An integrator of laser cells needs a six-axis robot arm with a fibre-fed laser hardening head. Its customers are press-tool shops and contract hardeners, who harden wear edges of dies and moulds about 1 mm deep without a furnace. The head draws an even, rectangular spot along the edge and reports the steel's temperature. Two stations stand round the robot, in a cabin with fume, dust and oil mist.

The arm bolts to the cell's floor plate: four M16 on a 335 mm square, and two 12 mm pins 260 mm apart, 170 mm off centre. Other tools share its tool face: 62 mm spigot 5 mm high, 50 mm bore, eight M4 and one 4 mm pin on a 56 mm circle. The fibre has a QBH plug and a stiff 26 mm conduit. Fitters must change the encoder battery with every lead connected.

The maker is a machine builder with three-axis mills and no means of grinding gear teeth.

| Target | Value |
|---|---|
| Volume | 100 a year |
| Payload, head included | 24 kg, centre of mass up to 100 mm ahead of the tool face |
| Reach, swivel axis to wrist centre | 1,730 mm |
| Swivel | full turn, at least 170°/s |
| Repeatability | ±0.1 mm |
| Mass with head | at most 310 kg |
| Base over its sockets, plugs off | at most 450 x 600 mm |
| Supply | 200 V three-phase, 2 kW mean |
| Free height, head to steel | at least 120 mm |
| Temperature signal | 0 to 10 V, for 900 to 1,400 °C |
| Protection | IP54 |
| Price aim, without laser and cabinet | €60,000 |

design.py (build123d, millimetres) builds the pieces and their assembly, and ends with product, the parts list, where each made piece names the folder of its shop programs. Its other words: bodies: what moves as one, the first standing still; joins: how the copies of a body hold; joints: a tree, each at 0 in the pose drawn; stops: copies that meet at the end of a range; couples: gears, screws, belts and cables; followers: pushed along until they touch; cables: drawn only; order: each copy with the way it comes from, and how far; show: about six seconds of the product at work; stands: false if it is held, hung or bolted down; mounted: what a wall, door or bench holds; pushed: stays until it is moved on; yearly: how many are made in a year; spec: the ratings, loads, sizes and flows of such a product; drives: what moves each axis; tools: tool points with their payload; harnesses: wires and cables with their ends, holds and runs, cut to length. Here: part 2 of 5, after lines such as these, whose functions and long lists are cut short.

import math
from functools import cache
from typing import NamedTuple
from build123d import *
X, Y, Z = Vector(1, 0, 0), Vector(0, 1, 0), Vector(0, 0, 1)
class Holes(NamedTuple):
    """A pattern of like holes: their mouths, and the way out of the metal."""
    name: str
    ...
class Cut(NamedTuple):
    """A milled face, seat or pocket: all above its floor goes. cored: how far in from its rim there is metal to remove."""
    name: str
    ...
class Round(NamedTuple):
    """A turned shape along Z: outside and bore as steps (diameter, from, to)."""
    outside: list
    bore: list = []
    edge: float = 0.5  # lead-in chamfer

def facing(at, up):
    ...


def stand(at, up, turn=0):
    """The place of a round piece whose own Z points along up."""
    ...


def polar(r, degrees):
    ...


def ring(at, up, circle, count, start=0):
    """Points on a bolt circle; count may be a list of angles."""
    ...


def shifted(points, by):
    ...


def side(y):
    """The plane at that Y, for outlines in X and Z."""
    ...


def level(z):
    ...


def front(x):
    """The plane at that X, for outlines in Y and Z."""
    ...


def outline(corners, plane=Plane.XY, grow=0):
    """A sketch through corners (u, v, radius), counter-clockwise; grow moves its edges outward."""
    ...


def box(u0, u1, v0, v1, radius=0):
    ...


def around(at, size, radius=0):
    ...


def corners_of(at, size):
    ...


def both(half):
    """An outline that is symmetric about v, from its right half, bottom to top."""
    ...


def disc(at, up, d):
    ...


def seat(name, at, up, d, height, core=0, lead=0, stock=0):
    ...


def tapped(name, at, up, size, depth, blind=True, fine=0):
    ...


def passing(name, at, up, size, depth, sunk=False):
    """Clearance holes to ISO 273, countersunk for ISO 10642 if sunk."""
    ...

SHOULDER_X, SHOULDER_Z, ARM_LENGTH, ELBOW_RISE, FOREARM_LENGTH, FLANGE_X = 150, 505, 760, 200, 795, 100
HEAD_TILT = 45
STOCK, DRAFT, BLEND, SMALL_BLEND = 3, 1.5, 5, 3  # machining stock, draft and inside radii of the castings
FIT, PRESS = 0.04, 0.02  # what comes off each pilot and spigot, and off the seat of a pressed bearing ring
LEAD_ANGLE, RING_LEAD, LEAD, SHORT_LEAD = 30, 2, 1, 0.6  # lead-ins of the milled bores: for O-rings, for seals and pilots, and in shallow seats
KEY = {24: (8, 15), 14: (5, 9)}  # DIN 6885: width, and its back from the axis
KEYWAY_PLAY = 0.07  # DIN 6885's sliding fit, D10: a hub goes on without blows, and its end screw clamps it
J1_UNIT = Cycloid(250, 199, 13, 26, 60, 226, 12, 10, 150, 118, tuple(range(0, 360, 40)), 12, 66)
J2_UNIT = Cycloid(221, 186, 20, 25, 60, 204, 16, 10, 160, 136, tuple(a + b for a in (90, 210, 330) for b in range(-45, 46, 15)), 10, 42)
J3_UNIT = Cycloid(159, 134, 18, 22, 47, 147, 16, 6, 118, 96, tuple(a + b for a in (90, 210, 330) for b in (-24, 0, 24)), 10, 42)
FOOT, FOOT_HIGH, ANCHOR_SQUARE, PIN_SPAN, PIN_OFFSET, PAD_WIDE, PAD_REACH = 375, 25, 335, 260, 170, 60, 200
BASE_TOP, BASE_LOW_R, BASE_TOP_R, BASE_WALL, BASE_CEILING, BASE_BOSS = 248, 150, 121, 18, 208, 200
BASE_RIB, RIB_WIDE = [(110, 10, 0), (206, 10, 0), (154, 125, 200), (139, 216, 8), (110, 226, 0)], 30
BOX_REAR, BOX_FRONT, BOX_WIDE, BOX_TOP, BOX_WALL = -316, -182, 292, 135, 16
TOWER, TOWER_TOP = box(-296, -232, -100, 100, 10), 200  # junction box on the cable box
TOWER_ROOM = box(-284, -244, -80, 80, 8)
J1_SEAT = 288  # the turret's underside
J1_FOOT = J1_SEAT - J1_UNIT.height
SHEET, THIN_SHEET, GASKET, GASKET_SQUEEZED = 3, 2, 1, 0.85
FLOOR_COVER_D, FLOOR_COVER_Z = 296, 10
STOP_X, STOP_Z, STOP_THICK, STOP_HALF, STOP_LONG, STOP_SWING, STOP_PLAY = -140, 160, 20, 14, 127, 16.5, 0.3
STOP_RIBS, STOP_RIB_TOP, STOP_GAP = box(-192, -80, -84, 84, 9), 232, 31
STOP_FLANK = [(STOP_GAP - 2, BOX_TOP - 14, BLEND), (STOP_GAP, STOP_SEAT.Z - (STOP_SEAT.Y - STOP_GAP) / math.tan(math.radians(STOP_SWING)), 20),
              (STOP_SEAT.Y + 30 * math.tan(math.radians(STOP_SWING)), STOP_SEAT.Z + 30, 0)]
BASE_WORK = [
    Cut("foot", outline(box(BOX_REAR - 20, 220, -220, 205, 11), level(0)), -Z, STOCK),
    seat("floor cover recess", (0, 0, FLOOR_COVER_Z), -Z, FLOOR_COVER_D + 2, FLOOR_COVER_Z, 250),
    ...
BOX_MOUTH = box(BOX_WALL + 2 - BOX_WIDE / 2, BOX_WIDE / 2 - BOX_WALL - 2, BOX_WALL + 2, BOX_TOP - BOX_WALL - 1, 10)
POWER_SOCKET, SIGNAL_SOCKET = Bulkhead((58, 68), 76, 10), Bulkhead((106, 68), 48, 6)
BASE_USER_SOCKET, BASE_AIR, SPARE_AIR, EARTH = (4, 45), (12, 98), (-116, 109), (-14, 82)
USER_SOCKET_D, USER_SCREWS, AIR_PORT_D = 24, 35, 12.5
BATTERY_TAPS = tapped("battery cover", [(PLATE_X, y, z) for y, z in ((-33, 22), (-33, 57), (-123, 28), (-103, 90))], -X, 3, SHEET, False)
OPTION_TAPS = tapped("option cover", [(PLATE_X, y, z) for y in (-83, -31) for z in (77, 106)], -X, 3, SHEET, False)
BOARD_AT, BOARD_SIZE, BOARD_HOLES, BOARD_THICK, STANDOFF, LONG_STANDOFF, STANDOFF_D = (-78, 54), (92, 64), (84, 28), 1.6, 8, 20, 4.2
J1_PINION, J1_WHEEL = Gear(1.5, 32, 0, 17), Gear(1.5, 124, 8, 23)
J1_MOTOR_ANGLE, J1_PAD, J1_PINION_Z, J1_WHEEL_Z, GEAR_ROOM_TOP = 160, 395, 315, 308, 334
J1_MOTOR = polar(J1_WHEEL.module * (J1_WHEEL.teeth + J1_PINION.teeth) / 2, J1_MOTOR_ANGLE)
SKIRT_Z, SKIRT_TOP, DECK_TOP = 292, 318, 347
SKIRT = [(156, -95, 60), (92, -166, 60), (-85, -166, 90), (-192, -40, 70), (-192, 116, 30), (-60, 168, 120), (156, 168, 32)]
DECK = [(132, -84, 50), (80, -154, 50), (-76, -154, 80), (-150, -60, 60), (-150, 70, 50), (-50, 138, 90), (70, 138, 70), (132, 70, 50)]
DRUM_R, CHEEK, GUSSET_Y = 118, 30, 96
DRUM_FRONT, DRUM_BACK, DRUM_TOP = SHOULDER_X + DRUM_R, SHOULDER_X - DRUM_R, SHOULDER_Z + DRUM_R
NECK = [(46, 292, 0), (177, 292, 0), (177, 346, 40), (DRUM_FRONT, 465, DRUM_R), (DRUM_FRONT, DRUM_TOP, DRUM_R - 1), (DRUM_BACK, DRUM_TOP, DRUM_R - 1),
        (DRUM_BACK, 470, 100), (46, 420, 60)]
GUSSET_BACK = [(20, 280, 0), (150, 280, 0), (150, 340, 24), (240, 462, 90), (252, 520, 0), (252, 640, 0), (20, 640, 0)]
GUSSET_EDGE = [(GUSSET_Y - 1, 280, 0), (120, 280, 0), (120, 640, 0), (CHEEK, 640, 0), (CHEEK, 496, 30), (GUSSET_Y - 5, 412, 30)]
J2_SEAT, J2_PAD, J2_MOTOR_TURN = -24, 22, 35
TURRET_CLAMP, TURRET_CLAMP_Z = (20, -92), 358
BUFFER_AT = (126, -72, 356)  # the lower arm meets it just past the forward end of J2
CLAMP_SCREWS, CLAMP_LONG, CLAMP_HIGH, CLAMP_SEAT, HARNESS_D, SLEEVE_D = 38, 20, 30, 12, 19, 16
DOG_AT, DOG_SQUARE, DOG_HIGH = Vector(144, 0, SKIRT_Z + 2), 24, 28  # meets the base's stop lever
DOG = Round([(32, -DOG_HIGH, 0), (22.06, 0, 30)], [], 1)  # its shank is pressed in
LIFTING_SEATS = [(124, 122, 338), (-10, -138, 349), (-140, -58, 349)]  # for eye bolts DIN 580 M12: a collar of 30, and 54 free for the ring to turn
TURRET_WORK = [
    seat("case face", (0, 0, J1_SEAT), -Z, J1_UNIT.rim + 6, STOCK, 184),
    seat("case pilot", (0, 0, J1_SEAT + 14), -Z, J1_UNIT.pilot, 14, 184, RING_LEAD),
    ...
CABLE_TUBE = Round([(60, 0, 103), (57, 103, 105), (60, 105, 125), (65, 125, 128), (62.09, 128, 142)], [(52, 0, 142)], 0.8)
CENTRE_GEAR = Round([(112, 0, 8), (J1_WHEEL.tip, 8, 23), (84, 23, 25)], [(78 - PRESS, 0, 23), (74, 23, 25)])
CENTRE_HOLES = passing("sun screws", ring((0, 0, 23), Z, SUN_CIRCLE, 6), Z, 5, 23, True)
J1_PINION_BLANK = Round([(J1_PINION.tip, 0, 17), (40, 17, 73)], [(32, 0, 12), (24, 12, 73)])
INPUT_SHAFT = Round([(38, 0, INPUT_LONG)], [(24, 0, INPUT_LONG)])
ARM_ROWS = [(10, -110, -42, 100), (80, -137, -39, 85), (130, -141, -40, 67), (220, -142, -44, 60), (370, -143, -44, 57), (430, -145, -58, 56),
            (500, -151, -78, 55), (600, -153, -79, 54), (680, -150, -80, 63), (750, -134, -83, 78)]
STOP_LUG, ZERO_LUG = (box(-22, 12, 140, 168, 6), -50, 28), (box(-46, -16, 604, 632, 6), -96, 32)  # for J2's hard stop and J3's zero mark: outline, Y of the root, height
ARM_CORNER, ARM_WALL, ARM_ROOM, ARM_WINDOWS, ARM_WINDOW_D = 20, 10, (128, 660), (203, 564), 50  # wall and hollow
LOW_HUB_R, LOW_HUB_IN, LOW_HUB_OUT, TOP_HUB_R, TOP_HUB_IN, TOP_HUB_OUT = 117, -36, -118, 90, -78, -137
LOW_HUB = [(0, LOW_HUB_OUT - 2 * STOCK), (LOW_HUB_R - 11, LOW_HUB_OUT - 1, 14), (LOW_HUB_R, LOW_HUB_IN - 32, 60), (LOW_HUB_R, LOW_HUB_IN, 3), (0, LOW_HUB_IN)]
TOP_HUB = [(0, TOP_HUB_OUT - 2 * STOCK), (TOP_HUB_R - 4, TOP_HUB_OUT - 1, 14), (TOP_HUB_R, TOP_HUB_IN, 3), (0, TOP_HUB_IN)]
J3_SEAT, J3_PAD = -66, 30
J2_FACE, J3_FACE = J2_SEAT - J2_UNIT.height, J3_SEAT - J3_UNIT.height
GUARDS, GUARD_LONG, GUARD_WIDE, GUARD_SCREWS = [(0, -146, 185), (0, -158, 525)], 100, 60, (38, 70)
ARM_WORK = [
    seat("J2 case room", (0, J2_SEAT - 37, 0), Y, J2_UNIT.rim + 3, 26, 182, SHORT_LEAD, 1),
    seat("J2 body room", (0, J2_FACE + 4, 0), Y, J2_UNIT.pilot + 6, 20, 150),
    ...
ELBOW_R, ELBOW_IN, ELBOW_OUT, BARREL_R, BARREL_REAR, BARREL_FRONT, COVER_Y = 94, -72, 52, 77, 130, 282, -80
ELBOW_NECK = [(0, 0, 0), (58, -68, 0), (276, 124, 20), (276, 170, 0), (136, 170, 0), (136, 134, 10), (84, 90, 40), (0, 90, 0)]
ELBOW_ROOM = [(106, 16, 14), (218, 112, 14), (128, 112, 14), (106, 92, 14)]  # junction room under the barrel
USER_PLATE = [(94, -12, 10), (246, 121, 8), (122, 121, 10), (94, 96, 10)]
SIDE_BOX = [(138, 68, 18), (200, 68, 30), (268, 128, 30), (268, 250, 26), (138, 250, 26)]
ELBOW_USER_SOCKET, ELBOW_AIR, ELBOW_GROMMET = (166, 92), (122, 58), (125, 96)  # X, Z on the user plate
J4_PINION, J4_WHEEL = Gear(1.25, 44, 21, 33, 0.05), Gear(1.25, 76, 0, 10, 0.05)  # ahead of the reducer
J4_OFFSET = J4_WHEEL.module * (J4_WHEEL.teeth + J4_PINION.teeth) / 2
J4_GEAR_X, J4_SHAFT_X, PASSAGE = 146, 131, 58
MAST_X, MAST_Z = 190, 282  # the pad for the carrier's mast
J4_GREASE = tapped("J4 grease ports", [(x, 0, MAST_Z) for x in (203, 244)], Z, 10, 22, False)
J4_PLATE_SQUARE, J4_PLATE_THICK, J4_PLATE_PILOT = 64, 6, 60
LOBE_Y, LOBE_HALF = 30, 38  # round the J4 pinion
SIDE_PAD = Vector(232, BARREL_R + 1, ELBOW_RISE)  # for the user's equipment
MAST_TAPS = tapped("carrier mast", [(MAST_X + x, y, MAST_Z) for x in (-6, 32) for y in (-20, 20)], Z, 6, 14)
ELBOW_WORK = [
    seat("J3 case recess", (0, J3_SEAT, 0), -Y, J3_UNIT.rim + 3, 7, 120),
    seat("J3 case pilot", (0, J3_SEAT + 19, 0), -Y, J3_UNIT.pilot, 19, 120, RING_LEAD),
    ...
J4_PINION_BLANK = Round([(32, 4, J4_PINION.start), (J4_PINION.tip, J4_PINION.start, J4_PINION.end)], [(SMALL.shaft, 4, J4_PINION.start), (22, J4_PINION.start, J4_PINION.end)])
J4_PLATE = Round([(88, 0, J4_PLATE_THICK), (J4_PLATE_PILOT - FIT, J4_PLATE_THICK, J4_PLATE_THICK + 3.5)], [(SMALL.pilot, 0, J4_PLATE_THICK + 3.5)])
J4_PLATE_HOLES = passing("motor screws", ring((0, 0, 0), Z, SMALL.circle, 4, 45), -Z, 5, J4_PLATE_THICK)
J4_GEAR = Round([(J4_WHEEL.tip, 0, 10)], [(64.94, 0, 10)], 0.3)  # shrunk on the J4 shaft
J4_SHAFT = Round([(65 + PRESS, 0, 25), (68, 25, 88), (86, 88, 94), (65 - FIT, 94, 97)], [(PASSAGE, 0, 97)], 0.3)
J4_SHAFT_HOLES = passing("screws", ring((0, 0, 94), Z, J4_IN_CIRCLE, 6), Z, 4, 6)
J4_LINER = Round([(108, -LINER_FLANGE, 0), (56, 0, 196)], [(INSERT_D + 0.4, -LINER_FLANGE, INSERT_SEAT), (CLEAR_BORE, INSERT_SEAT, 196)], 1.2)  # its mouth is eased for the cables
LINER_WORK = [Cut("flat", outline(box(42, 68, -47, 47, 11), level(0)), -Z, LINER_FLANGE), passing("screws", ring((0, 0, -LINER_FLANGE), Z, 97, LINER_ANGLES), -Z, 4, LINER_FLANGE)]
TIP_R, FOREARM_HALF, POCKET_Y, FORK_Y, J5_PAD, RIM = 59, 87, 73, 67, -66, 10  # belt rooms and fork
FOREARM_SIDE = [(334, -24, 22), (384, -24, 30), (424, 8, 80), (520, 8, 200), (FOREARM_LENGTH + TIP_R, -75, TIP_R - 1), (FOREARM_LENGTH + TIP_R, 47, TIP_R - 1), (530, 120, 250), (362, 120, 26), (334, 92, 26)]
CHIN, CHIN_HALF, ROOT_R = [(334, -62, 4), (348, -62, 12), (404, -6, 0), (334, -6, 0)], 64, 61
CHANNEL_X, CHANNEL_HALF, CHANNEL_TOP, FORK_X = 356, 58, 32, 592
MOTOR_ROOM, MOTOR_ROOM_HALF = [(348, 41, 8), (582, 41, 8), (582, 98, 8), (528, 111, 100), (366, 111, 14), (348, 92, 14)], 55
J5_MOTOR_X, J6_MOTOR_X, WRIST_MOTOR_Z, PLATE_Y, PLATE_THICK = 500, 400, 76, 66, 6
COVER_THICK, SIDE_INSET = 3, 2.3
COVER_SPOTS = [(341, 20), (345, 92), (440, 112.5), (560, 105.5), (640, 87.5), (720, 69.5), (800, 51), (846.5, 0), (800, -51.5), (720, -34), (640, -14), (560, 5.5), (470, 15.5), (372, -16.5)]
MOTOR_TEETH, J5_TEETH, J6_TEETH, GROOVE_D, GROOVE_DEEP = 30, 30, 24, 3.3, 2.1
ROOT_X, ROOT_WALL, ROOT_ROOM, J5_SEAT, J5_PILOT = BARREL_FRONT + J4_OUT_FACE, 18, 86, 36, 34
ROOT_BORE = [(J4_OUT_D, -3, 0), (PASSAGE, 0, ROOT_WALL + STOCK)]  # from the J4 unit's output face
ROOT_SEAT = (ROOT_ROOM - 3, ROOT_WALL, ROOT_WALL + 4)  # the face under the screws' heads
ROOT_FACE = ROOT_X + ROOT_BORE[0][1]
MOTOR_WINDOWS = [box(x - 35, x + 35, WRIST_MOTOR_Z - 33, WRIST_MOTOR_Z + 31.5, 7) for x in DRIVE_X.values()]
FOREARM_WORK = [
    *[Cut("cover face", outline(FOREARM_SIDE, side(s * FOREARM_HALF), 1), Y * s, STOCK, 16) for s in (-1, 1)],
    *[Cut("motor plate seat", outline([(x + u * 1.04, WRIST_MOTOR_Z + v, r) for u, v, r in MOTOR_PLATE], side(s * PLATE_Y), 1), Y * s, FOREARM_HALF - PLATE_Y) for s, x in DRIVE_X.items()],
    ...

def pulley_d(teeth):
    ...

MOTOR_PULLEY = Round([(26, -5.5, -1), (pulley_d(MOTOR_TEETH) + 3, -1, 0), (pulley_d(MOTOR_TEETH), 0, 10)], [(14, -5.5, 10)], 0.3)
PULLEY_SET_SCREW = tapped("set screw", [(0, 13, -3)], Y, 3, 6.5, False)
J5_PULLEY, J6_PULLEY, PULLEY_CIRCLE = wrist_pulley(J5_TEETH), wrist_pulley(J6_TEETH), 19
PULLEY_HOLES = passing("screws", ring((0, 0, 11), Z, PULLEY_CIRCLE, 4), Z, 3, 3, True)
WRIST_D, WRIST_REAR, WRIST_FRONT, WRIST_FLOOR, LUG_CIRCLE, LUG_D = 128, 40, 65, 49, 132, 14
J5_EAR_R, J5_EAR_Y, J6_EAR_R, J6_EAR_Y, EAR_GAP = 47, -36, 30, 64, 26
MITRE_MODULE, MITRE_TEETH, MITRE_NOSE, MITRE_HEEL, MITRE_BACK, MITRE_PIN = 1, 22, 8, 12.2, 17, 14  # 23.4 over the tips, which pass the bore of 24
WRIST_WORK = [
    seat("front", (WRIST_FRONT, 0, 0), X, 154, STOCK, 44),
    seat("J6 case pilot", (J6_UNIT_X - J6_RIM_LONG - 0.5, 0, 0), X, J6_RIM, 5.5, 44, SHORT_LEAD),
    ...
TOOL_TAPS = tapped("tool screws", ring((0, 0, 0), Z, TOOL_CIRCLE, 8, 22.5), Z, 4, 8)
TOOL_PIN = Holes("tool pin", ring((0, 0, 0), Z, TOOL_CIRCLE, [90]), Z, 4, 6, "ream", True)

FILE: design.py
CROSS_SHAFT = Round([(8, 9, MITRE_BACK), (10 + PRESS / 2, MITRE_BACK, 33), (12.5, 33, 34), (26, 34, 37.5), (10 - FIT, 37.5, 40)], [], 0.3)  # z from the mitres' apex
CROSS_SHAFT_WORK = [Holes("cross pin", [(4, 0, MITRE_PIN)], X, 3, 8), tapped("pulley", ring((0, 0, 37.5), Z, PULLEY_CIRCLE, 4), Z, 3, 3.5, False)]
# In the trunnion: an open bearing in the mitres' grease, a lip seal on the cross shaft, and a sealed bearing on the belt's side
CROSS_SEAL, CROSS_SEAL_Z = (10, 17, 3), 8.5
TRUNNION = Round([(30 - FIT, -3, 0), (54, 0, 2), (50, 2, 10), (26, 10, 15)], [(23, -3, -1), (22 - PRESS / 2, -1, 5), (CROSS_SEAL[1], 5, 9), (22 - PRESS / 2, 9, 15)], 0.3)
TRUNNION_NOTCH = Cut("way for the cross pin", outline(box(-20, 20, -3.5, 3.5, 3.4), level(-1.5)), -Z, 1.5)
TRUNNION_HOLES = passing("screws", ring((0, 0, 10), Z, 39, [60, 135, 225, 300]), Z, 4, 10, True)

# ---------------------------------------------------------------- laser head: origin on the tool face, X forward, Z up
# Each of the head's three joints is located by one round fit, a spigot or a dowel, and clocked by a diamond pin.
# Its two lands stand across the line to the round fit, so that their distance may be off by 0.08 to 0.1 either way
DIAMOND_LAND, DIAMOND_FLANK = 1, 30
ADAPTER = Round([(96, -4, 12)], [(62, -4, 0), (44, 0, 6), (65, 6, 12)])
ADAPTER_WORK = [passing("flange screws", shifted(TOOL_TAPS.at, Z * 6), Z, 4, 6), Holes("pin", shifted(TOOL_PIN.at, Z * 6), Z, 4, 6, "ream"),
                tapped("bracket", ring((0, 0, 12), Z, 81, 6), Z, 6, 16, False), Holes("dowels", ring((0, 0, 12), Z, 81, 2, 90), Z, 5, 8, "ream", True)]
BRACKET_THICK, BRACKET_RADIUS, BRACKET_FOOT, BRACKET_TOP, BRACKET_HALF, BRACKET_WING, BRACKET_WING_Z = 8, 12, 50, 198, 59, 112, 156
HEAD_BACK, HEAD_FRONT, HEAD_FLOOR, HEAD_TOP, HEAD_STEP, HEAD_BOTTOM, BEAM_X = 64, 150, 74, 170, 56, -117, 112
HEAD_SIDE = both([(44, HEAD_BOTTOM, 4), (62, -99, 4), (62, HEAD_STEP - 6, 4), (58, HEAD_STEP + 6, 30), (58, HEAD_TOP, 5)])
LOWER_THICK, COVER_LAP = 6, 8  # the upper cover runs on in a rebate under the lower one
UPPER_COVER, LOWER_COVER = box(-57, 57, HEAD_STEP - COVER_LAP, HEAD_TOP - 1, 4), both([(43, HEAD_BOTTOM + 1, 4), (61, -98, 4), (61, HEAD_STEP, 2)])
REBATE = Cut("rebate", outline(box(-57, 57, HEAD_STEP - COVER_LAP, HEAD_STEP + 6, 4), level(SHEET), 0.3), -Z, SHEET)
MOUNTS = {"Collimator": (122, 0), "Homogeniser 1": (76, 0), "Homogeniser 2": (40, 0), "Dichroic": (-16, 45), "Focus": (-74, 0)}  # height, tilt
MOUNT_HALF, MOUNT_THICK, MOUNT_SCREWS, LENS_D, LENS_THICK = 34, 14, 48, 50, 6
MOUNT_SIDE = box(HEAD_FLOOR - BEAM_X, 32, -MOUNT_HALF, MOUNT_HALF, 3)
# Each optic lies on its seat's shoulder under an O-ring, which a screwed retainer squeezes by a fifth. A pin in a notch clocks each lens array
LENS_CORD, LENS_LAND, RETAINER_SQUARE, CLOCK_PIN, CLOCK_PIN_X = 2, 2.5, 58, (3, 10), 25.5
LENS_SEAT = LENS_THICK + 0.8 * LENS_CORD
RETAINER_TAPS = tapped("retainer", ring((0, 0, MOUNT_THICK / 2), Z, 66, 4, 45), Z, 3, 7)
CLOCK_HOLE = Holes("clocking pin", [(CLOCK_PIN_X, 0, MOUNT_THICK / 2)], Z, CLOCK_PIN[0], MOUNT_THICK, "ream", True)
MOUNT_WORK = [seat("lens seat", (0, 0, MOUNT_THICK / 2 - LENS_SEAT), Z, LENS_D + 0.2, LENS_SEAT), seat("aperture", (0, 0, -MOUNT_THICK / 2), Z, LENS_D - 4, MOUNT_THICK - LENS_SEAT),
              tapped("foot", [(HEAD_FLOOR - BEAM_X, s * MOUNT_SCREWS / 2, 0) for s in (-1, 1)], -X, 4, 8), RETAINER_TAPS, CLOCK_HOLE]
MOUNT_HOLES = passing("optic mounts", [p for z, tilt in MOUNTS.values() for p in ring((HEAD_BACK, 0, z), X, MOUNT_SCREWS, 2, tilt)], -X, 4, 10, True)
HEAD_TAPS = tapped("bracket screws", [(HEAD_BACK, y, z) for y in (-52, 52) for z in (108, 156)], -X, 6, 14)  # from behind, so that the optics stay shut
HEAD_DOWELS = Holes("dowels", [(HEAD_BACK, y, 132) for y in (-52, 52)], -X, 5, 8, "ream", True)
UPPER_TAPS = tapped("upper cover", [(HEAD_FRONT, y, z) for y, z in ((-52, 72), (52, 72), (-52, 118), (52, 118), (-50, 163), (0, 163), (50, 163))], X, 3, 8)
LOWER_TAPS = tapped("lower cover", [(HEAD_FRONT, y, z) for y in (-53, 53) for z in (19, -39, -88)], X, 4, 8)
COVER_SLOTS = [(y, z) for y in (-53, 53) for z in (35, -23)]
FIBRE_TAPS = tapped("fibre socket", ring((BEAM_X, 0, HEAD_TOP), Z, 46, 4, 45), Z, 4, 8)
NOZZLE_TAPS = tapped("nozzle", ring((BEAM_X, 0, HEAD_BOTTOM), -Z, 62, 4, 45), -Z, 4, 8)
HEAD_SOCKETS = tapped("signal sockets", [(134, 36, HEAD_TOP), (88, 36, HEAD_TOP)], Z, 16, 20, False, fine=1.5)  # M16 x 1.5, for M12 panel sockets to IEC 61076-2-101
BREATHER_TAP = tapped("breather", [(86, -32, HEAD_TOP)], Z, 10, 15, False, fine=1)
WATER_X, WATER_Y, WATER_Z = 76, 48, -105  # the channel that cools the exit aperture
WATER_PORTS = [tapped("water port", [(WATER_X, s * WATER_Y, WATER_Z)], Y * s, 8, 9, False) for s in (-1, 1)]
PYRO_Z, PYRO_SIZE, PYRO_HOLES, PYRO_HEADER = MOUNTS["Dichroic"][0], (46, 36), (38, 0), (13, 13.5)
PYRO_TUBE, PYRO_TUBE_SCREWS = Round([(21, 0, 28)], [(8, 0, 9), (11, 9, 20.5), (12.8, 20.5, 25), (15.1, 25, 28)], 0.1), (14.5, 0)
PYRO_TUBE_TAPS = tapped("board", ring((0, 0, 0), Z, PYRO_TUBE_SCREWS[0], 2), -Z, 3, 6)
PYRO_TAPS = tapped("pyrometer cover", [(BEAM_X + u, 62, PYRO_Z + v) for u in (-22, 22) for v in (-27, 27)], Y, 3, 8)
HEAD_WORK = [
    Cut("optics room", outline(box(-46, 46, -95, 156, 11), front(HEAD_FLOOR)), X, HEAD_FRONT - HEAD_FLOOR),
    seat("socket pilot", (BEAM_X, 0, 155), Z, 30, 15),
    seat("exit aperture", (BEAM_X, 0, -94), -Z, 42, 23),
    Cut("pyrometer window", outline(box(BEAM_X - 26, BEAM_X + 26, PYRO_Z - 21, PYRO_Z + 21, 6), side(45)), Y, 17),
    *[seat("port face", (WATER_X, s * WATER_Y, WATER_Z), Y * s, 18, 15) for s in (-1, 1)],
    *[Holes("water channel", [(WATER_X, s * WATER_Y, WATER_Z)], Y * s, 6.75, WATER_Y) for s in (-1, 1)], *WATER_PORTS,
    MOUNT_HOLES, HEAD_TAPS, HEAD_DOWELS, UPPER_TAPS, LOWER_TAPS, FIBRE_TAPS, NOZZLE_TAPS, HEAD_SOCKETS, BREATHER_TAP, PYRO_TAPS]
FIBRE_SOCKET = Round([(30 - FIT, -5, 0), (56, 0, 6), (36, 6, 40), (28, 40, 64)], [(14, -5, 24), (18, 24, 64)])
BAYONET_Z, BAYONET_PIN, BAYONET_SPAN, BAYONET_TURN = 34, 3, 23, 45  # of the QBH fibre coupling
FIBRE_SOCKET_WORK = [passing("screws", ring((0, 0, 0), Z, 46, 4, 45), -Z, 4, 6), tapped("plug lock", [(14, 0, 52)], X, 4, 6, False)]
GLASS_SEAT = 2.8  # 2 mm of glass, and its seal squeezed by a fifth
# Air from the needle valve enters the nozzle under the cover glass and streams out of its mouth, which the jets sweep square to the beam
NOZZLE = Round([(72, 0, 6), (52, 6, 80)], [(LENS_D + 0.4, 0, GLASS_SEAT), (40, GLASS_SEAT, 80)])
PURGE_TAP = tapped("purge inlet", [(25, 0, 20)], X, 6, 6, False)
PURGE_FACE = seat("purge inlet face", PURGE_TAP.at[0], X, 16, 1)
NOZZLE_HOLES = passing("screws", ring((0, 0, 0), Z, 62, 4, 45), -Z, 4, 6)
OUTLET_X, OUTLET_THICK, JET_Z, JET_HALF, JET_DEEP, JET_HIGH = HEAD_FRONT + LOWER_THICK, 5, -204, 60, 20, 12
OUTLET = both([(26, -199, 2), (26, -210, 1), (58, -210, 3), (58, -163, 3), (38, -163, 2), (38, -138, 6), (24, -132, 3), (24, -108, 3), (44, -96, 6), (44, -62, 10)])
OUTLET_WINDOWS = [box(s * 45 - 8, s * 45 + 8, -194, -168, 2) for s in (-1, 1)]
OUTLET_TAPS = tapped("outlet bracket", [(OUTLET_X, y, -82) for y in (-22, 22)], X, 4, LOWER_THICK, False)
SHIELD_TAPS = tapped("spare holes", [(y, -177, OUTLET_THICK) for y in (-27, 27)], Z, 4, OUTLET_THICK, False)  # for a user's shield; their screws keep the threads clean
# The cross jet: three jets from each side, toed in, lay a sheet of air 36 wide across the beam, just under the nozzle
JET_X, GALLERY_X, VALVE_X, FIRST_JET, JET_PITCH, JET_TOE = OUTLET_X + OUTLET_THICK + JET_DEEP / 2, 4.5, -4, 11.5, 6, 9
JET_TAPS = tapped("screws", [(-JET_DEEP / 2, y, 0) for y in (-34, 34)], -X, 4, 8.2)
JET_BAR_WORK = [*[Holes("air gallery", [(GALLERY_X, s * JET_HALF, 0)], Y * s, 5, 48, blind=True) for s in (-1, 1)],
                *[tapped("air inlet", [(GALLERY_X, s * JET_HALF, 0)], Y * s, 6, 8, False) for s in (-1, 1)],
                *[Holes("jets", [(-JET_DEEP / 2 - 0.5, s * (FIRST_JET + k * JET_PITCH), 0) for k in range(3)], -Vector(polar(1, s * JET_TOE)), 1.5, JET_DEEP / 2 + GALLERY_X - 1) for s in (-1, 1)],
                JET_TAPS, tapped("valve and banjo", [(VALVE_X, 0, -JET_HIGH / 2)], -Z, 6, JET_HIGH, False)]
BANJO_MOUTH = Vector(-12, 0, 8.5)
UNION_Z, UNION_SEAT = -100, 5.6  # the three-way air union
UPPER_WORK = [Cut("indicator recess", outline(box(-42, -30, z, z + 21, 2.5), level(SHEET - 1.5)), Z, 1.5) for z in (82, 106)] + [seat("lamp recess", (-36, 134, SHEET - 1.5), Z, 4.5, 1.5)]
LOWER_WORK = [*[Cut("slot", outline(box(y - 2.5, y + 2.5, z - 11, z + 11, 2.4), level(LOWER_THICK - 4)), Z, 4) for y, z in COVER_SLOTS],
              tapped("outlet bracket", [(y, z, LOWER_THICK) for x, y, z in OUTLET_TAPS.at] + [(0, UNION_Z, LOWER_THICK)], Z, 4, LOWER_THICK, False)]
FITTING_HIGH, FITTING_REACH, FIBRE_PLUG_HIGH, FIBRE_NIPPLE, TIE_HIGH = {6: 9, 8: 21}, 16, 76, 20, 4
AIR_NIPPLE = (Vector(0, -22, 78), Vector(0, -1, 2).normalized())  # where the air leaves the fibre plug's feed-through
AIR_INLET = (Vector(*polar(24, 120), 44), Vector(polar(1, 120)))
BRACKET_KNEE = HEAD_BACK - BRACKET_THICK - ADAPTER.outside[0][2] / math.sin(math.radians(HEAD_TILT))  # height of the bend's inside corner
BRACKET_LEG = BRACKET_RADIUS * math.tan(math.radians(HEAD_TILT / 2))
BRACKET_SLANT = (HEAD_BACK - BRACKET_THICK + BRACKET_KNEE) * math.sin(math.radians(HEAD_TILT)) - BRACKET_LEG  # from the J6 axis to the bend
BRACKET_LOW = both([(BRACKET_HALF, -BRACKET_FOOT, 40), (BRACKET_HALF, BRACKET_SLANT, 0)])
BRACKET_HIGH = [(BRACKET_HALF, BRACKET_KNEE + BRACKET_LEG, 0), (BRACKET_HALF, BRACKET_WING_Z, 8), (BRACKET_WING, BRACKET_WING_Z, 5), (BRACKET_WING, BRACKET_TOP, 5),
                (-BRACKET_HALF, BRACKET_TOP, 5), (-BRACKET_HALF, BRACKET_KNEE + BRACKET_LEG, 0)]
GROMMET_HOLE = 16
BRACKET_FACE = Plane(Rot(0, HEAD_TILT, 0) * Location(front(ADAPTER.outside[0][2])))  # where the bracket lies on the adapter
END_BAR, END_BAR_LONG, END_BAR_SCREWS = 20, 88, 40  # carries the carrier's end clamp behind the bracket's wing
END_BAR_AT = Vector(HEAD_BACK - BRACKET_THICK - END_BAR / 2, 66, BRACKET_TOP - END_BAR / 2)
END_BAR_TAPS = tapped("bracket", ring((END_BAR / 2, 0, 0), X, END_BAR_SCREWS, 2), X, 5, 14)
BRACKET_WORK = [passing("head", shifted(HEAD_TAPS.at, X * -BRACKET_THICK), -X, 6, BRACKET_THICK), Holes("head dowels", HEAD_DOWELS.at, X, 5, BRACKET_THICK, "ream"),
                Holes("adapter dowels", [BRACKET_FACE.from_local_coords((p.X, p.Y)) for p in ADAPTER_WORK[3].at], -BRACKET_FACE.z_dir, 5, BRACKET_THICK, "ream"),
                passing("end bar", shifted(END_BAR_TAPS.at, END_BAR_AT + X * BRACKET_THICK), X, 5, BRACKET_THICK)]

# ---------------------------------------------------------------- tapped holes in sheet pieces, in each sheet's own plane
CONNECTOR_WORK = [tapped("sockets", [p for s in (POWER_SOCKET, SIGNAL_SOCKET) for p in ring((*s.at, 0), Z, s.screws, 2, 90)], -Z, 3, SHEET, False),
                  tapped("user socket", ring((*BASE_USER_SOCKET, 0), Z, USER_SCREWS, 4, 45), -Z, 3, SHEET, False),
                  tapped("covers", [(y, z, 0) for x, y, z in BATTERY_TAPS.at + OPTION_TAPS.at], -Z, 3, SHEET, False),
                  tapped("earth", [(*EARTH, 0)], -Z, 5, SHEET, False), tapped("spare air port", [(*SPARE_AIR, 0)], -Z, 12, SHEET, False, fine=1),
                  Holes("standoffs", [(*p, 0) for p in corners_of(BOARD_AT, BOARD_HOLES)], -Z, STANDOFF_D, SHEET, "ream")]
USER_PLATE_WORK = [tapped("user socket", ring((*ELBOW_USER_SOCKET, 0), Z, USER_SCREWS, 4, 45), -Z, 3, SHEET, False)]
# The harness rises to J1 on a post. Its saddle faces the cable box, and is shut and opened through it with the robot standing
POST_X, POST_HALF, POST_FOOT, POST_TOP, POST_CLAMP = -31, 30, 36, 82, (20, 54)
POST_KNEE, POST_FROM = POST_X + 2 * SHEET, FLOOR_COVER_Z + 2 * SHEET  # where its bend ends
POST_LOW = [(POST_KNEE, -POST_HALF, 0), (POST_X + POST_FOOT, -POST_HALF, 5), (POST_X + POST_FOOT, POST_HALF, 5), (POST_KNEE, POST_HALF, 0)]
POST_HIGH = both([(POST_HALF, POST_FROM, 0), (POST_HALF, POST_TOP, 5)])
POST_TAPS = tapped("harness clamp", ring((POST_X, *POST_CLAMP), -X, CLAMP_SCREWS, 2, 90), -X, 5, SHEET, False)
POST_FOOT_TAPS = tapped("harness post", ring((POST_X + POST_FOOT / 2, 0, SHEET), Z, CLAMP_SCREWS, 2, 90), Z, 5, SHEET, False)

# ---------------------------------------------------------------- dress pack, on the elbow
CARRIER_D, CARRIER_WALL, CARRIER_LINK, CARRIER_PITCH, CARRIER_SEAT, CARRIER_SCREWS = 54, 6, 15, 27, 36, 76
MAST_THICK, MAST_BACK, MAST_FRONT, MAST_HALF, BOOM_Z, BOOM_Y = 8, 142, 262, 34, 390, (190, 234)
MAST_RADIUS = 14
MAST_KNEE, MAST_FROM, MAST_TO = MAST_BACK + MAST_THICK + MAST_RADIUS, MAST_Z + MAST_THICK + MAST_RADIUS, BOOM_Z - MAST_RADIUS  # where the bends end
MAST_HOLES = [(MAST_TAPS, 6.6), (J4_GREASE, 12)]
MAST_LOW = [(MAST_KNEE, -MAST_HALF, 0), (MAST_FRONT, -MAST_HALF, 12), (MAST_FRONT, MAST_HALF, 12), (MAST_KNEE, MAST_HALF, 0)]
MAST_HIGH = [(MAST_HALF, MAST_FROM, 0), (MAST_HALF, 312, 6), (150, 312, 20), (180, 236, 8), (282, 236, 8), (296, 310, 8), (296, 345, 8), (BOOM_Y[1], 345, 12),
             (BOOM_Y[1], MAST_TO, 0), (BOOM_Y[0], MAST_TO, 0), (BOOM_Y[0], 358, 12), (106, 358, 20), (90, 390, 8), (-10, 390, 8), (-MAST_HALF, 320, 20),
             (-MAST_HALF, MAST_FROM, 0)]
BOOM = [(MAST_KNEE, BOOM_Y[0], 0), (350, BOOM_Y[0], 20), (374, 160, 6), (394, 154, 6), (426, 242, 6), (406, 250, 6), (380, BOOM_Y[1], 20), (MAST_KNEE, BOOM_Y[1], 0)]
# The carrier is clamped at its start and on the head. Between, it glides in two guides, and its sprung loop pays out 270 mm.
# Clamp and guides: the middle of the foot, the way out of the mast, the way along the carrier
CARRIER_CLAMPS = [(Vector(MAST_BACK + MAST_THICK, 40, 374), X, -Z), (Vector(MAST_BACK + MAST_THICK, 230, 252), X, Z), (Vector(400, 203, BOOM_Z), -Z, Vector(polar(1, -20)))]
CARRIER_WAYS = [[(206, 52, 322), (262, 88, 268), (300, 108, 206), (298, 108, 150), (266, 140, 122), (218, 190, 142), (190, 222, 196)],
                [(208, 240, 316), (272, 236, 350)], [(540, 146, 354)]]
CARRIER_LIE = Vector(8, 6, -3)  # the side of the carrier that its hoses lie on
CARRIER_END = (Vector(680, 84, 350), Vector(polar(1, -24)))
FIBRE_CLAMP, FIBRE_D, FIBRE_SEAT, FIBRE_SCREWS, FIBRE_GUIDE_LONG = Vector(MAST_BACK, 268, 328), 26, 14, 42, 56  # the fibre glides through it, and hangs on the rope of the cabin's balancer
WEAR_PLATE = [(462, 8, 8), (562, -3, 8), (648, -23, 8), (648, 95, 8), (562, 114, 8), (462, 114, 8)]
WEAR_SPOTS = [p for p in COVER_SPOTS if 462 < p[0] < 648]


def clamp_place(foot, out, along):
    return Location(Plane(foot, out.cross(along), out))


def clamp_spots(foot, out, along, span):
    return [Vector(foot) + out.cross(along) * s * span / 2 for s in (-1, 1)]


MAST_WORK = [*[tapped("carrier clamp", clamp_spots(*c, CARRIER_SCREWS), c[1], 5, MAST_THICK, False) for c in CARRIER_CLAMPS],
             tapped("fibre clamp", clamp_spots(FIBRE_CLAMP, -X, Z, FIBRE_SCREWS), -X, 5, MAST_THICK, False)]
END_CLAMP = (Z * END_BAR / 2, Z, X)
END_CLAMP_TAPS = tapped("carrier clamp", clamp_spots(*END_CLAMP, CARRIER_SCREWS), Z, 5, 10)


# ---------------------------------------------------------------- features, added to the part that is being built
def rod(at, up, d, length, mode=Mode.ADD, taper=0):
    extrude(disc(at, up, d), length, taper=taper, mode=mode)


def spin(points, plane=Plane.XY, mode=Mode.ADD):
    """Revolves corners (r, z) or (r, z, radius) about the plane's normal."""
    section = Plane(plane.origin, plane.x_dir, -plane.y_dir)
    revolve(outline([(*p, 0)[:3] for p in points], section), Axis(plane.origin, plane.z_dir), mode=mode)


def contour(steps, edge, way):
    """Corners (r, z) along the steps of an outside (way 1) or a bore (way -1), each proud corner chamfered."""
    points = []
    for k, (d, z0, z1) in enumerate(steps):
        for z, near, into in ((z0, k - 1, 1), (z1, k + 1, -1)):
            drop = way * (d - steps[near][0]) / 2 if 0 <= near < len(steps) else math.inf
            groove = 0 < near < len(steps) - 1 and all(way * (steps[n][0] - steps[near][0]) > 0 for n in (near - 1, near + 1))
            corner = [(d / 2 - way * edge, z), (d / 2, z + into * edge)][::into] if drop > edge + 0.4 and not groove else [(d / 2, z)]
            points += corner
    return points


def turned(shape):
    ends = [(0, shape.outside[0][1]), (0, shape.outside[-1][2])]
    spin(contour(shape.outside, shape.edge, 1) + (contour(shape.bore, shape.edge, -1) or ends)[::-1])


def machined(*features):
    for f in features:
        if isinstance(f, Cut):
            extrude(f.floor, f.height, dir=f.up, mode=Mode.SUBTRACT)
            if f.lead:
                (at, r), slope = f.mouth, math.tan(math.radians(LEAD_ANGLE))
                spin([(0, -f.lead - 1), (r - slope, -f.lead - 1), (r + f.lead * slope, 0), (0, 0)], facing(at, f.up), Mode.SUBTRACT)
            continue
        r, core = f.d / 2, f.drill / 2
        mouth = [(f.sink / 2, 0), (r, r - f.sink / 2)] if f.sink else [(r, 0)]
        point = [(core, -f.depth), (core, -f.drilled)] * (f.blind and core < r) + [(0, -f.drilled - f.blind * core * math.tan(math.radians(31)))]
        tool = Solid.revolve(Face(Wire.make_polygon([(u, 0, v) for u, v in [(0, 0), *mouth, (r, -f.depth), *point]])), 360, Axis.Z)
        add([tool.moved(stand(p, f.up)) for p in f.at], mode=Mode.SUBTRACT)


def cleared(taps, thick, sunk=False):
    """The clearance holes of a piece that lies on these tapped holes."""
    return passing(taps.name, shifted(taps.at, taps.up * thick), taps.up, taps.d, thick, sunk)


def toothed(gear):
    """The section of a 20 degree involute wheel, with a tooth on +X."""
    pitch_r, angle = gear.module * gear.teeth / 2, math.radians(20)
    base_r, root_r, tip_r = pitch_r * math.cos(angle), pitch_r - 1.25 * gear.module, gear.tip / 2 + 0.05
    involute = lambda a: math.tan(a) - a
    half = lambda r: math.degrees((math.pi * gear.module / 2 - gear.backlash) / (2 * pitch_r) + involute(angle) - involute(math.acos(min(base_r / r, 1))))
    low = max(base_r, root_r)
    radii = (low, (low + tip_r) / 2, tip_r)
    step = 360 / gear.teeth
    with BuildLine() as tooth:
        for s in (-1, 1):
            ThreePointArc(*[polar(r, s * half(r)) for r in radii])
            if low > root_r:
                Line(polar(root_r, s * half(low)), polar(low, s * half(low)))
        Line(polar(tip_r, -half(tip_r)), polar(tip_r, half(tip_r)))
        Line(polar(root_r, half(low)), polar(root_r, step - half(low)))
    return level(gear.start) * Face(Wire([e.rotate(Axis.Z, k * step) for k in range(gear.teeth) for e in tooth.edges()]))


def hobbed(gear):
    extrude(Face(disc((0, 0, gear.start), Z, gear.tip + 4).wire(), [toothed(gear).wire()]), gear.end - gear.start, dir=Z, mode=Mode.SUBTRACT)


def keyway(d, z0, z1):
    wide, back = KEY[d]
    extrude(outline(box(0, back + 0.3, -(wide + KEYWAY_PLAY) / 2, (wide + KEYWAY_PLAY) / 2), level(z0)), z1 - z0, mode=Mode.SUBTRACT)


def key(d, z0, z1):
    wide, back = KEY[d]
    extrude(outline(box(d / 4, back, FIT / 2 - wide / 2, wide / 2 - FIT / 2), level(z0)), z1 - z0)


def slab(sketch, height, way, radius, taper=DRAFT):
    """A drafted pad with its far edge rounded."""
    with BuildPart() as pad:
        extrude(sketch, height, dir=way)
        if taper:
            draft([f for f in pad.faces() if abs(f.normal_at().dot(way)) < 0.5], Plane(sketch.face().center(), z_dir=way), taper)
        if radius:
            fillet(pad.faces().sort_by(Axis((0, 0, 0), way))[-1].edges(), radius)
    return pad.part


# ---------------------------------------------------------------- castings
def base_rib():
    with BuildPart() as rib:
        extrude(outline(BASE_RIB, side(0)), RIB_WIDE / 2, both=True)
        draft(rib.faces().filter_by(Axis.Y), level(FOOT_HIGH), DRAFT)
        fillet([e for e in rib.edges() if abs(e.center().Y) > 5 and e.center().X > 115 and e.center().Z > 12], 6)
    return rib.part


def stop_ribs():
    """The two ribs that carry J1's buffers; their flanks lean as the lever does."""
    with BuildPart() as ribs:
        add(slab(outline(STOP_RIBS, level(FOOT_HIGH - 5)), STOP_RIB_TOP - FOOT_HIGH + 5, Z, 3))
        extrude(outline(both(STOP_FLANK), front(0)), BOX_REAR, mode=Mode.SUBTRACT)
    return ribs.part

@cache
def base_room():
    """The hollow of the base: cone, cable box and junction box."""
    with BuildPart() as room:
        spin([(0, -STOCK), (BASE_LOW_R - BASE_WALL, -STOCK), (BASE_LOW_R - BASE_WALL, FOOT_HIGH), (BASE_TOP_R - BASE_WALL + 5, BASE_CEILING, 10),
              (79, BASE_CEILING, BLEND), (76, BASE_BOSS - STOCK), (30, BASE_BOSS - STOCK), (30, J1_FOOT + 7), (98, J1_FOOT + 7), (99, BASE_TOP + STOCK), (0, BASE_TOP + STOCK)])
        extrude(outline(BOX_MOUTH, front(BOX_REAR - STOCK)), BOX_FRONT - BOX_WALL - BOX_REAR + STOCK)
        extrude(outline(box(-55, 55, BOX_WALL + 2, 100, 16), front(BOX_FRONT - 20)), 120)
        extrude(outline(TOWER_ROOM, level(100)), TOWER_TOP + STOCK - 100)
    return room.part


@cache
def base_casting():
    with BuildPart() as base:
        spin([(0, 0), (BASE_LOW_R + 3, 0), (BASE_TOP_R, BASE_TOP + STOCK), (0, BASE_TOP + STOCK)])
        add(slab(outline(box(-FOOT / 2, FOOT / 2, -FOOT / 2, FOOT / 2, 20), level(-STOCK)), FOOT_HIGH + STOCK, Z, 2))
        fillet(base.edges(Select.NEW), 10)
        with PolarLocations(0, 4, 45):
            add(base_rib())
        fillet(base.edges(Select.NEW), BLEND)
        for pad in (box(150, PAD_REACH + STOCK, -PAD_WIDE / 2, PAD_WIDE / 2, 2), box(-PAD_WIDE / 2, PAD_WIDE / 2, -PAD_REACH - STOCK, -150, 2)):
            add(slab(outline(pad, level(-STOCK)), FOOT_HIGH, Z, 0))
        add(slab(outline(box(BOX_REAR - STOCK, BOX_FRONT, -BOX_WIDE / 2, BOX_WIDE / 2, 7), level(-STOCK)), BOX_TOP + STOCK, Z, 3, 1.1))
        extrude(outline(box(9 - BOX_WIDE / 2, BOX_WIDE / 2 - 9, -STOCK, BOX_TOP - 4), front(BOX_REAR - STOCK)), 2 * STOCK)
        add(slab(outline(box(BOX_FRONT - 12, -100, -72, 72, 8), level(-STOCK)), BOX_TOP - 14, Z, 4))
        fillet(base.edges(Select.NEW), BLEND)
        add(slab(outline(TOWER, level(BOX_TOP - 5)), TOWER_TOP + STOCK - BOX_TOP + 5, Z, 0))
        fillet(base.edges(Select.NEW), BLEND)
        add(stop_ribs())
        add(slab(outline(box(STOP_X - STOCK - 2, -110, -18, 18, 4), level(BOX_TOP - 20)), STOP_Z + 16 - BOX_TOP + 20, Z, 0))  # stop pad
        add(base_room(), mode=Mode.SUBTRACT)
    return base.part


def make_base():
    with BuildPart() as base:
        add(base_casting())
        machined(*BASE_WORK)
    return base.part


def turret_cheek():
    """The shoulder drum on its neck; the neck's front wall runs on as a gusset on the motor's side."""
    with BuildPart() as cheek:
        extrude(outline(NECK, side(-CHEEK)), CHEEK + GUSSET_Y, dir=Y)
        extrude(outline(GUSSET_BACK, side(CHEEK)), GUSSET_Y, dir=Y, mode=Mode.SUBTRACT)
        extrude(outline(GUSSET_EDGE, front(100)), 200, mode=Mode.SUBTRACT)
        skin = outline(NECK, side(0)).wire()
        on_skin = lambda p: skin.distance_to((p.X, 0, p.Z)) < 0.01 and p.Z > SKIRT_Z + 0.1
        fillet([e for e in cheek.edges() if on_skin(e @ 0.3) and on_skin(e @ 0.6) and abs((e % 0.5).Y) < 0.99 and e.center().Y < 0], 6)
        fillet([e for e in cheek.edges() if on_skin(e @ 0.3) and on_skin(e @ 0.6) and abs((e % 0.5).Y) < 0.99 and e.center().Y > 0], 6)
        add(slab(outline(box(SHOULDER_X - 14, SHOULDER_X + 30, -24, 8, 10), level(SHOULDER_Z + 100)), 32, Z, 6, 3))  # zero mark lug
        add(slab(outline(box(SHOULDER_X - 13, SHOULDER_X + 13, SHOULDER_Z + 89, DRUM_TOP - 7, 4), side(CHEEK - 2)), 9, Y, 2, 3))  # rib over the J2 motor
    return cheek.part


@cache
def turret_room():
    """The gear room, the way for the J1 pinion, and the J2 bore."""
    with BuildPart() as room:
        spin([(0, J1_SEAT - STOCK), (94, J1_SEAT - STOCK), (93, GEAR_ROOM_TOP - STOCK), (27, GEAR_ROOM_TOP - STOCK), (27, DECK_TOP), (0, DECK_TOP)])
        rod((*J1_MOTOR, J1_PINION_Z + 1), Z, 50, J1_PAD + STOCK - J1_PINION_Z - 1)
        spin([(0, -CHEEK), (90, -CHEEK), (89, -6), (52, -6), (52, J2_PAD + STOCK), (84, J2_PAD + STOCK), (85, CHEEK), (0, CHEEK)], facing((SHOULDER_X, 0, SHOULDER_Z), Y))
    return room.part


@cache
def turret_casting():
    x, y = J1_MOTOR
    with BuildPart() as turret:
        add(slab(outline(SKIRT, level(SKIRT_Z)), SKIRT_TOP - SKIRT_Z, Z, 4))
        add(slab(outline(DECK, level(SKIRT_Z + 5)), DECK_TOP - SKIRT_Z - 5, Z, 8, 3))
        fillet(turret.edges(Select.NEW), BLEND)
        add(slab(outline(box(x - 72, x + 72, y - 70, y + 70, 18), level(SKIRT_Z + 5)), J1_PAD + STOCK - SKIRT_Z - 5, Z, 0))
        fillet(turret.edges(Select.NEW), BLEND)
        rod((0, 0, SKIRT_Z), -Z, J1_UNIT.rim, SKIRT_Z - J1_SEAT + STOCK, taper=3)
        add(turret_cheek())
        fillet(turret.edges(Select.NEW), BLEND)
        add(slab(outline(around(TURRET_CLAMP, (60, 30), 6), level(SKIRT_Z + 5)), TURRET_CLAMP_Z - SKIRT_Z - 5, Z, 2))
        fillet(turret.edges(Select.NEW), SMALL_BLEND)
        add(slab(outline(box(88, 150, -100, -44, 14), level(SKIRT_TOP - 4)), BUFFER_AT[2] - SKIRT_TOP + 4, Z, 3, 12))  # buffer lug
        fillet(turret.edges(Select.NEW), SMALL_BLEND)
        add(slab(disc((*LIFTING_SEATS[0][:2], SKIRT_TOP - 4), Z, 50), 30, Z, 5, 22))  # lifting bosses
        fillet(turret.edges(Select.NEW), SMALL_BLEND)
        for u, v, z in LIFTING_SEATS[1:]:
            add(slab(disc((u, v, SKIRT_TOP - 4), Z, 38), z + STOCK - SKIRT_TOP + 4, Z, 0, 3))
            fillet(turret.edges(Select.NEW), 2)
        add(turret_room(), mode=Mode.SUBTRACT)
    return turret.part


def make_turret():
    with BuildPart() as turret:
        add(turret_casting())
        machined(*TURRET_WORK)
    return turret.part


def arm_row(z):
    """The lower arm's section at any height, on curves through its rows that never overshoot them."""
    rates = [[(v - u) / (b[0] - a[0]) for u, v in zip(a, b)] for a, b in zip(ARM_ROWS, ARM_ROWS[1:])]
    slopes = [rates[0], *([2 * p * q / (p + q) if p * q > 0 else 0 for p, q in zip(a, b)] for a, b in zip(rates, rates[1:])), rates[-1]]
    k = max(i for i, row in enumerate(ARM_ROWS[:-1]) if row[0] <= z)
    h = ARM_ROWS[k + 1][0] - ARM_ROWS[k][0]
    t = (z - ARM_ROWS[k][0]) / h
    return [(1 + 2 * t) * (1 - t) ** 2 * a + t * (1 - t) ** 2 * h * p + t * t * (3 - 2 * t) * b + t * t * (t - 1) * h * q
            for a, b, p, q in zip(ARM_ROWS[k], ARM_ROWS[k + 1], slopes[k], slopes[k + 1])]


@cache
def arm_beam(start, end, wall=0, count=18):
    sections = []
    for k in range(count + 1):
        z, outer, inner, half = arm_row(start + (end - start) * k / count)
        outer, inner, half, lean, r = outer + wall, inner - wall, half - wall, 0.04 * half, ARM_CORNER - wall
        sections.append(outline([(-half, outer + lean, r), (0, outer, 0), (half, outer + lean, r), (half, inner - lean, r), (0, inner, 0), (-half, inner - lean, r)], level(z)))
    with BuildPart() as beam:
        loft(sections)
    return beam.part


@cache
def lower_arm_body():
    with BuildPart() as arm:
        add(arm_beam(ARM_ROWS[0][0], ARM_ROWS[-1][0]))
        for z, section in ((0, LOW_HUB), (ARM_LENGTH, TOP_HUB)):
            spin(section, facing((0, 0, z), Y))
            fillet(arm.edges(Select.NEW), BLEND)
        for (corners, root, high), blend in ((STOP_LUG, BLEND), (ZERO_LUG, SMALL_BLEND)):
            add(slab(outline(corners, side(root)), high, Y, 3, 3))
            fillet(arm.edges(Select.NEW), blend)
        add(slab(disc((42, -48, 125), Y, 18), 15, Y, 5, 3))  # boss for the zeroing gauge
        for x, y, z in GUARDS:
            add(slab(outline(box(-32, 32, z - 53, z + 53, 8), side(y + 12)), 12 + STOCK, -Y, 0, 5))
    return arm.part


@cache
def lower_arm_room():
    """The hollow of the beam, its windows, and the cups of the hubs."""
    with BuildPart() as room:
        add(arm_beam(*ARM_ROOM, ARM_WALL))
        for z in ARM_WINDOWS:
            rod((0, arm_row(z)[2] - 25, z), Y, ARM_WINDOW_D, 30)
        for z, unit, inner, floor in ((0, J2_UNIT, LOW_HUB_IN, J2_FACE), (ARM_LENGTH, J3_UNIT, TOP_HUB_IN, J3_FACE)):
            rod((0, inner, z), -Y, unit.pilot, inner - floor - 7, taper=DRAFT)
            rod((0, inner, z), -Y, unit.rim - 2, 16, taper=DRAFT)
    return room.part


@cache
def lower_arm_casting():
    with BuildPart() as arm:
        add(lower_arm_body())
        add(lower_arm_room(), mode=Mode.SUBTRACT)
    return arm.part


def make_lower_arm():
    with BuildPart() as arm:
        add(lower_arm_casting())
        machined(*ARM_WORK)
    return arm.part


def elbow_side_room():
    with BuildPart() as room:
        extrude(outline(SIDE_BOX, side(-34), -13), STOCK - COVER_Y - 34, dir=-Y)
        rod((0, 0, ELBOW_RISE), X, 142, 300, Mode.SUBTRACT)
    return room.part


@cache
def elbow_room():
    """The J3 and J4 bores, and the rooms that the cables pass."""
    with BuildPart() as room:
        spin([(0, ELBOW_IN), (64, ELBOW_IN), (64, -44), (78, -40, 5), (78, J3_PAD - 18, 5), (44, J3_PAD - 18), (44, J3_PAD + STOCK), (69, J3_PAD + STOCK), (70, ELBOW_OUT), (0, ELBOW_OUT)], facing((0, 0, 0), Y))
        spin([(0, BARREL_REAR - STOCK), (34, BARREL_REAR - STOCK), (34, BARREL_REAR + 14), (62, BARREL_REAR + 14, 3), (62, BARREL_FRONT + STOCK), (0, BARREL_FRONT + STOCK)], facing((0, 0, ELBOW_RISE), X))
        extrude(outline(ELBOW_ROOM, side(-40)), 40 + ELBOW_OUT + STOCK, dir=Y)
        add(elbow_side_room())
    return room.part


@cache
def elbow_casting():
    axis = facing((0, 0, ELBOW_RISE), X)
    with BuildPart() as elbow:
        for way in (Y, -Y):
            add(slab(outline(ELBOW_NECK, side(0)), ELBOW_OUT - 2, way, 7))
        spin([(0, ELBOW_IN), (ELBOW_R - 2, ELBOW_IN, 4), (ELBOW_R, 0), (ELBOW_R - 2, ELBOW_OUT - 1, 10), (0, ELBOW_OUT - 1)], facing((0, 0, 0), Y))
        fillet(elbow.edges(Select.NEW), BLEND)
        spin([(0, BARREL_REAR - STOCK), (BARREL_R - 4, BARREL_REAR - STOCK, 8), (BARREL_R - 4, 248, 20), (BARREL_R, 258, 10), (BARREL_R, BARREL_FRONT + STOCK), (0, BARREL_FRONT + STOCK)], axis)
        fillet(elbow.edges(Select.NEW), BLEND)
        add(slab(outline(box(BARREL_REAR - STOCK - 1, 188, ELBOW_RISE - LOBE_HALF, ELBOW_RISE + LOBE_HALF, 6), side(LOBE_Y)), J4_OFFSET + 5, Y, 3))  # J4 pinion lobe
        extrude(outline(box(100, BARREL_REAR - STOCK, 150, 250), side(0)), 120, dir=Y, mode=Mode.SUBTRACT)
        add(slab(outline(SIDE_BOX, side(-30), 1.5), STOCK - COVER_Y - 30, -Y, 0))
        fillet(elbow.edges(Select.NEW), SMALL_BLEND)
        add(slab(outline(USER_PLATE, side(40)), ELBOW_OUT + STOCK - 40, Y, 0))
        add(slab(outline(box(142, 260, -32, 32, 8), level(260)), MAST_Z + STOCK - 260, Z, 0, 5))
        fillet(elbow.edges(Select.NEW), SMALL_BLEND)
        add(slab(outline([(30, -70, 0), (46, -110, 5), (66, -102, 5), (60, -50, 0)], side(0)), 24, Y, 3))  # lifting lug
        add(slab(outline(around((SIDE_PAD.X, SIDE_PAD.Z), (22, 66), 10), side(SIDE_PAD.Y - 15)), 15, Y, 2, 3))
        add(elbow_room(), mode=Mode.SUBTRACT)
    return elbow.part


def make_elbow_housing():
    with BuildPart() as elbow:
        add(elbow_casting())
        machined(*ELBOW_WORK)
    return elbow.part


@cache
def forearm_room():
    """The passage, the open channel, the fork, and the motor room with its windows."""
    with BuildPart() as room:
        rod((ROOT_X + ROOT_WALL + STOCK, 0, 0), X, ROOT_ROOM, 40)
        extrude(outline(box(-50, 50, CHANNEL_TOP, 60), front(CHANNEL_X - 16)), 30, mode=Mode.SUBTRACT)
        rod((ROOT_FACE - STOCK, 0, 0), X, PASSAGE - 6, 40)
        extrude(outline(box(-CHANNEL_HALF, CHANNEL_HALF, -110, CHANNEL_TOP, 16), front(CHANNEL_X)), 340)
        extrude(outline([(FORK_X, -34, 34), (690, -FORK_Y, 200), (900, -FORK_Y, 0), (900, FORK_Y, 0), (690, FORK_Y, 200), (FORK_X, 34, 34)], level(-90)), 220)
        extrude(outline(MOTOR_ROOM, side(0)), MOTOR_ROOM_HALF, both=True)
        for corners in MOTOR_WINDOWS:
            extrude(outline(corners, side(0)), FOREARM_HALF + STOCK, both=True)
        extrude(outline(box(J6_MOTOR_X + 20, J6_MOTOR_X + 46, WRIST_MOTOR_Z - 6, WRIST_MOTOR_Z + 24, 6), side(0)), FOREARM_HALF + STOCK, dir=-Y)  # lead way
    return room.part


@cache
def forearm_casting():
    with BuildPart() as forearm:
        for way in (Y, -Y):
            add(slab(outline(FOREARM_SIDE, side(0)), FOREARM_HALF + STOCK, way, 0))
            add(slab(outline(CHIN, side(0)), CHIN_HALF, way, 0))
        spin([(0, ROOT_FACE - STOCK), (ROOT_R, ROOT_FACE - STOCK), (ROOT_R, 340), (0, 340)], facing((0, 0, 0), X))
        add(forearm_room(), mode=Mode.SUBTRACT)
        for way in (Y, -Y):
            add(slab(outline(FOREARM_SIDE, side(way.Y * (FOREARM_HALF + STOCK)), -SIDE_INSET - RIM), FOREARM_HALF + STOCK - POCKET_Y, -way, 2), mode=Mode.SUBTRACT)  # belt room
        rod((FOREARM_LENGTH, -FORK_Y, 0), Y, 72, FORK_Y + J5_PAD + STOCK)
    return forearm.part


def make_forearm():
    with BuildPart() as forearm:
        add(forearm_casting())
        rod((ROOT_FACE, 0, 0), -X, 2 * ROOT_R + 2, STOCK, Mode.SUBTRACT)
        spin([(0, ROOT_BORE[0][1]), *contour(ROOT_BORE, 0.5, -1)[:-2], (PASSAGE / 2, ROOT_WALL), (ROOT_SEAT[0] / 2, ROOT_WALL), (ROOT_SEAT[0] / 2, ROOT_SEAT[2]), (0, ROOT_SEAT[2])],
             facing((ROOT_X, 0, 0), X), Mode.SUBTRACT)
        machined(*FOREARM_WORK)
    return forearm.part


def wrist_outline(plane):
    """The round wrist with its four screw lugs."""
    with BuildSketch(plane) as sketch:
        Circle(WRIST_D / 2)
        with PolarLocations(LUG_CIRCLE / 2, 4, 45):
            Circle(LUG_D / 2)
        fillet([v for v in sketch.vertices() if abs(v.Y) > 1 and abs(math.hypot(v.X, v.Y) - WRIST_D / 2) < 0.01], 9)
    return sketch.sketch


@cache
def wrist_casting():
    with BuildPart() as wrist:
        add(slab(wrist_outline(front(WRIST_FRONT + STOCK)), WRIST_FRONT + STOCK - WRIST_REAR, -X, 2))
        for r, way, thick in ((J5_EAR_R - 2, -Y, 13), (J6_EAR_R, Y, J6_EAR_Y - EAR_GAP - 1)):
            add(slab(outline([(-r, -r + 1, r - 2), (WRIST_REAR + 6, -r - 1, 0), (WRIST_REAR + 6, r + 1, 0), (-r, r - 1, r - 2)], side(way.Y * EAR_GAP)), thick, way, 3, 0))
        rod((0, J6_EAR_Y - 4, 0), Y, 54, 4 + STOCK)
        rod((0, J6_EAR_Y + STOCK, 0), -Y, 24, 31, Mode.SUBTRACT)
        rod((WRIST_REAR, 0, 0), X, 50, 30, Mode.SUBTRACT)
        rod((WRIST_FLOOR + STOCK, 0, 0), X, 78, 20, Mode.SUBTRACT)
    return wrist.part


def make_wrist_body():
    with BuildPart() as wrist:
        add(wrist_casting())
        machined(*WRIST_WORK)
    return wrist.part


# ---------------------------------------------------------------- turned pieces and gears
def make_cable_tube():
    with BuildPart() as tube:
        turned(CABLE_TUBE)
    return tube.part


def dog_outline():
    return outline(around((0, 0), (DOG_SQUARE, DOG_SQUARE), 3))


def make_j1_dog():
    with BuildPart() as dog:
        turned(DOG)
        extrude(dog_outline(), 2 * DOG_HIGH, both=True, mode=Mode.INTERSECT)
    return dog.part


def make_centre_gear():
    with BuildPart() as gear:
        turned(CENTRE_GEAR)
        machined(CENTRE_HOLES)
        hobbed(J1_WHEEL)
    return gear.part


def make_j1_pinion():
    with BuildPart() as pinion:
        turned(J1_PINION_BLANK)
        keyway(*J1_PINION_BLANK.bore[1])
        hobbed(J1_PINION)
    return pinion.part


def make_input_shaft():
    with BuildPart() as shaft:
        turned(INPUT_SHAFT)
        keyway(*INPUT_SHAFT.bore[0])
    return shaft.part


def make_j4_pinion():
    with BuildPart() as pinion:
        turned(J4_PINION_BLANK)
        keyway(*J4_PINION_BLANK.bore[0])
        hobbed(J4_PINION)
    return pinion.part


def make_j4_gear():
    with BuildPart() as gear:
        turned(J4_GEAR)
        hobbed(J4_WHEEL)
    return gear.part


def make_j4_shaft():
    with BuildPart() as shaft:
        turned(J4_SHAFT)
        machined(J4_SHAFT_HOLES)
    return shaft.part


def j4_plate_outline():
    return outline(around((0, 0), (J4_PLATE_SQUARE, J4_PLATE_SQUARE), 6))


def make_j4_motor_plate():
    with BuildPart() as plate:
        turned(J4_PLATE)
        extrude(j4_plate_outline(), 2 * J4_PLATE_THICK, mode=Mode.INTERSECT)
        machined(J4_PLATE_HOLES)
    return plate.part


def make_j4_liner():
    with BuildPart() as liner:
        turned(J4_LINER)
        machined(*LINER_WORK)
    return liner.part


def belt_grooves(teeth):
    """HTD 5M grooves, from the pulley's open face to its flange."""
    r = pulley_d(teeth) / 2
    with BuildSketch() as grooves:
        with PolarLocations(r - GROOVE_DEEP + 4, teeth):
            SlotOverall(8, GROOVE_D)
    extrude(grooves.sketch, 10, mode=Mode.SUBTRACT)


def make_motor_pulley():
    with BuildPart() as pulley:
        turned(MOTOR_PULLEY)
        keyway(*MOTOR_PULLEY.bore[0])
        machined(PULLEY_SET_SCREW)
        belt_grooves(MOTOR_TEETH)
    return pulley.part


def make_j5_pulley():
    with BuildPart() as pulley:
        turned(J5_PULLEY)
        machined(PULLEY_HOLES)
        belt_grooves(J5_TEETH)
    return pulley.part


def make_j6_pulley():
    with BuildPart() as pulley:
        turned(J6_PULLEY)
        machined(PULLEY_HOLES)
        belt_grooves(J6_TEETH)
    return pulley.part
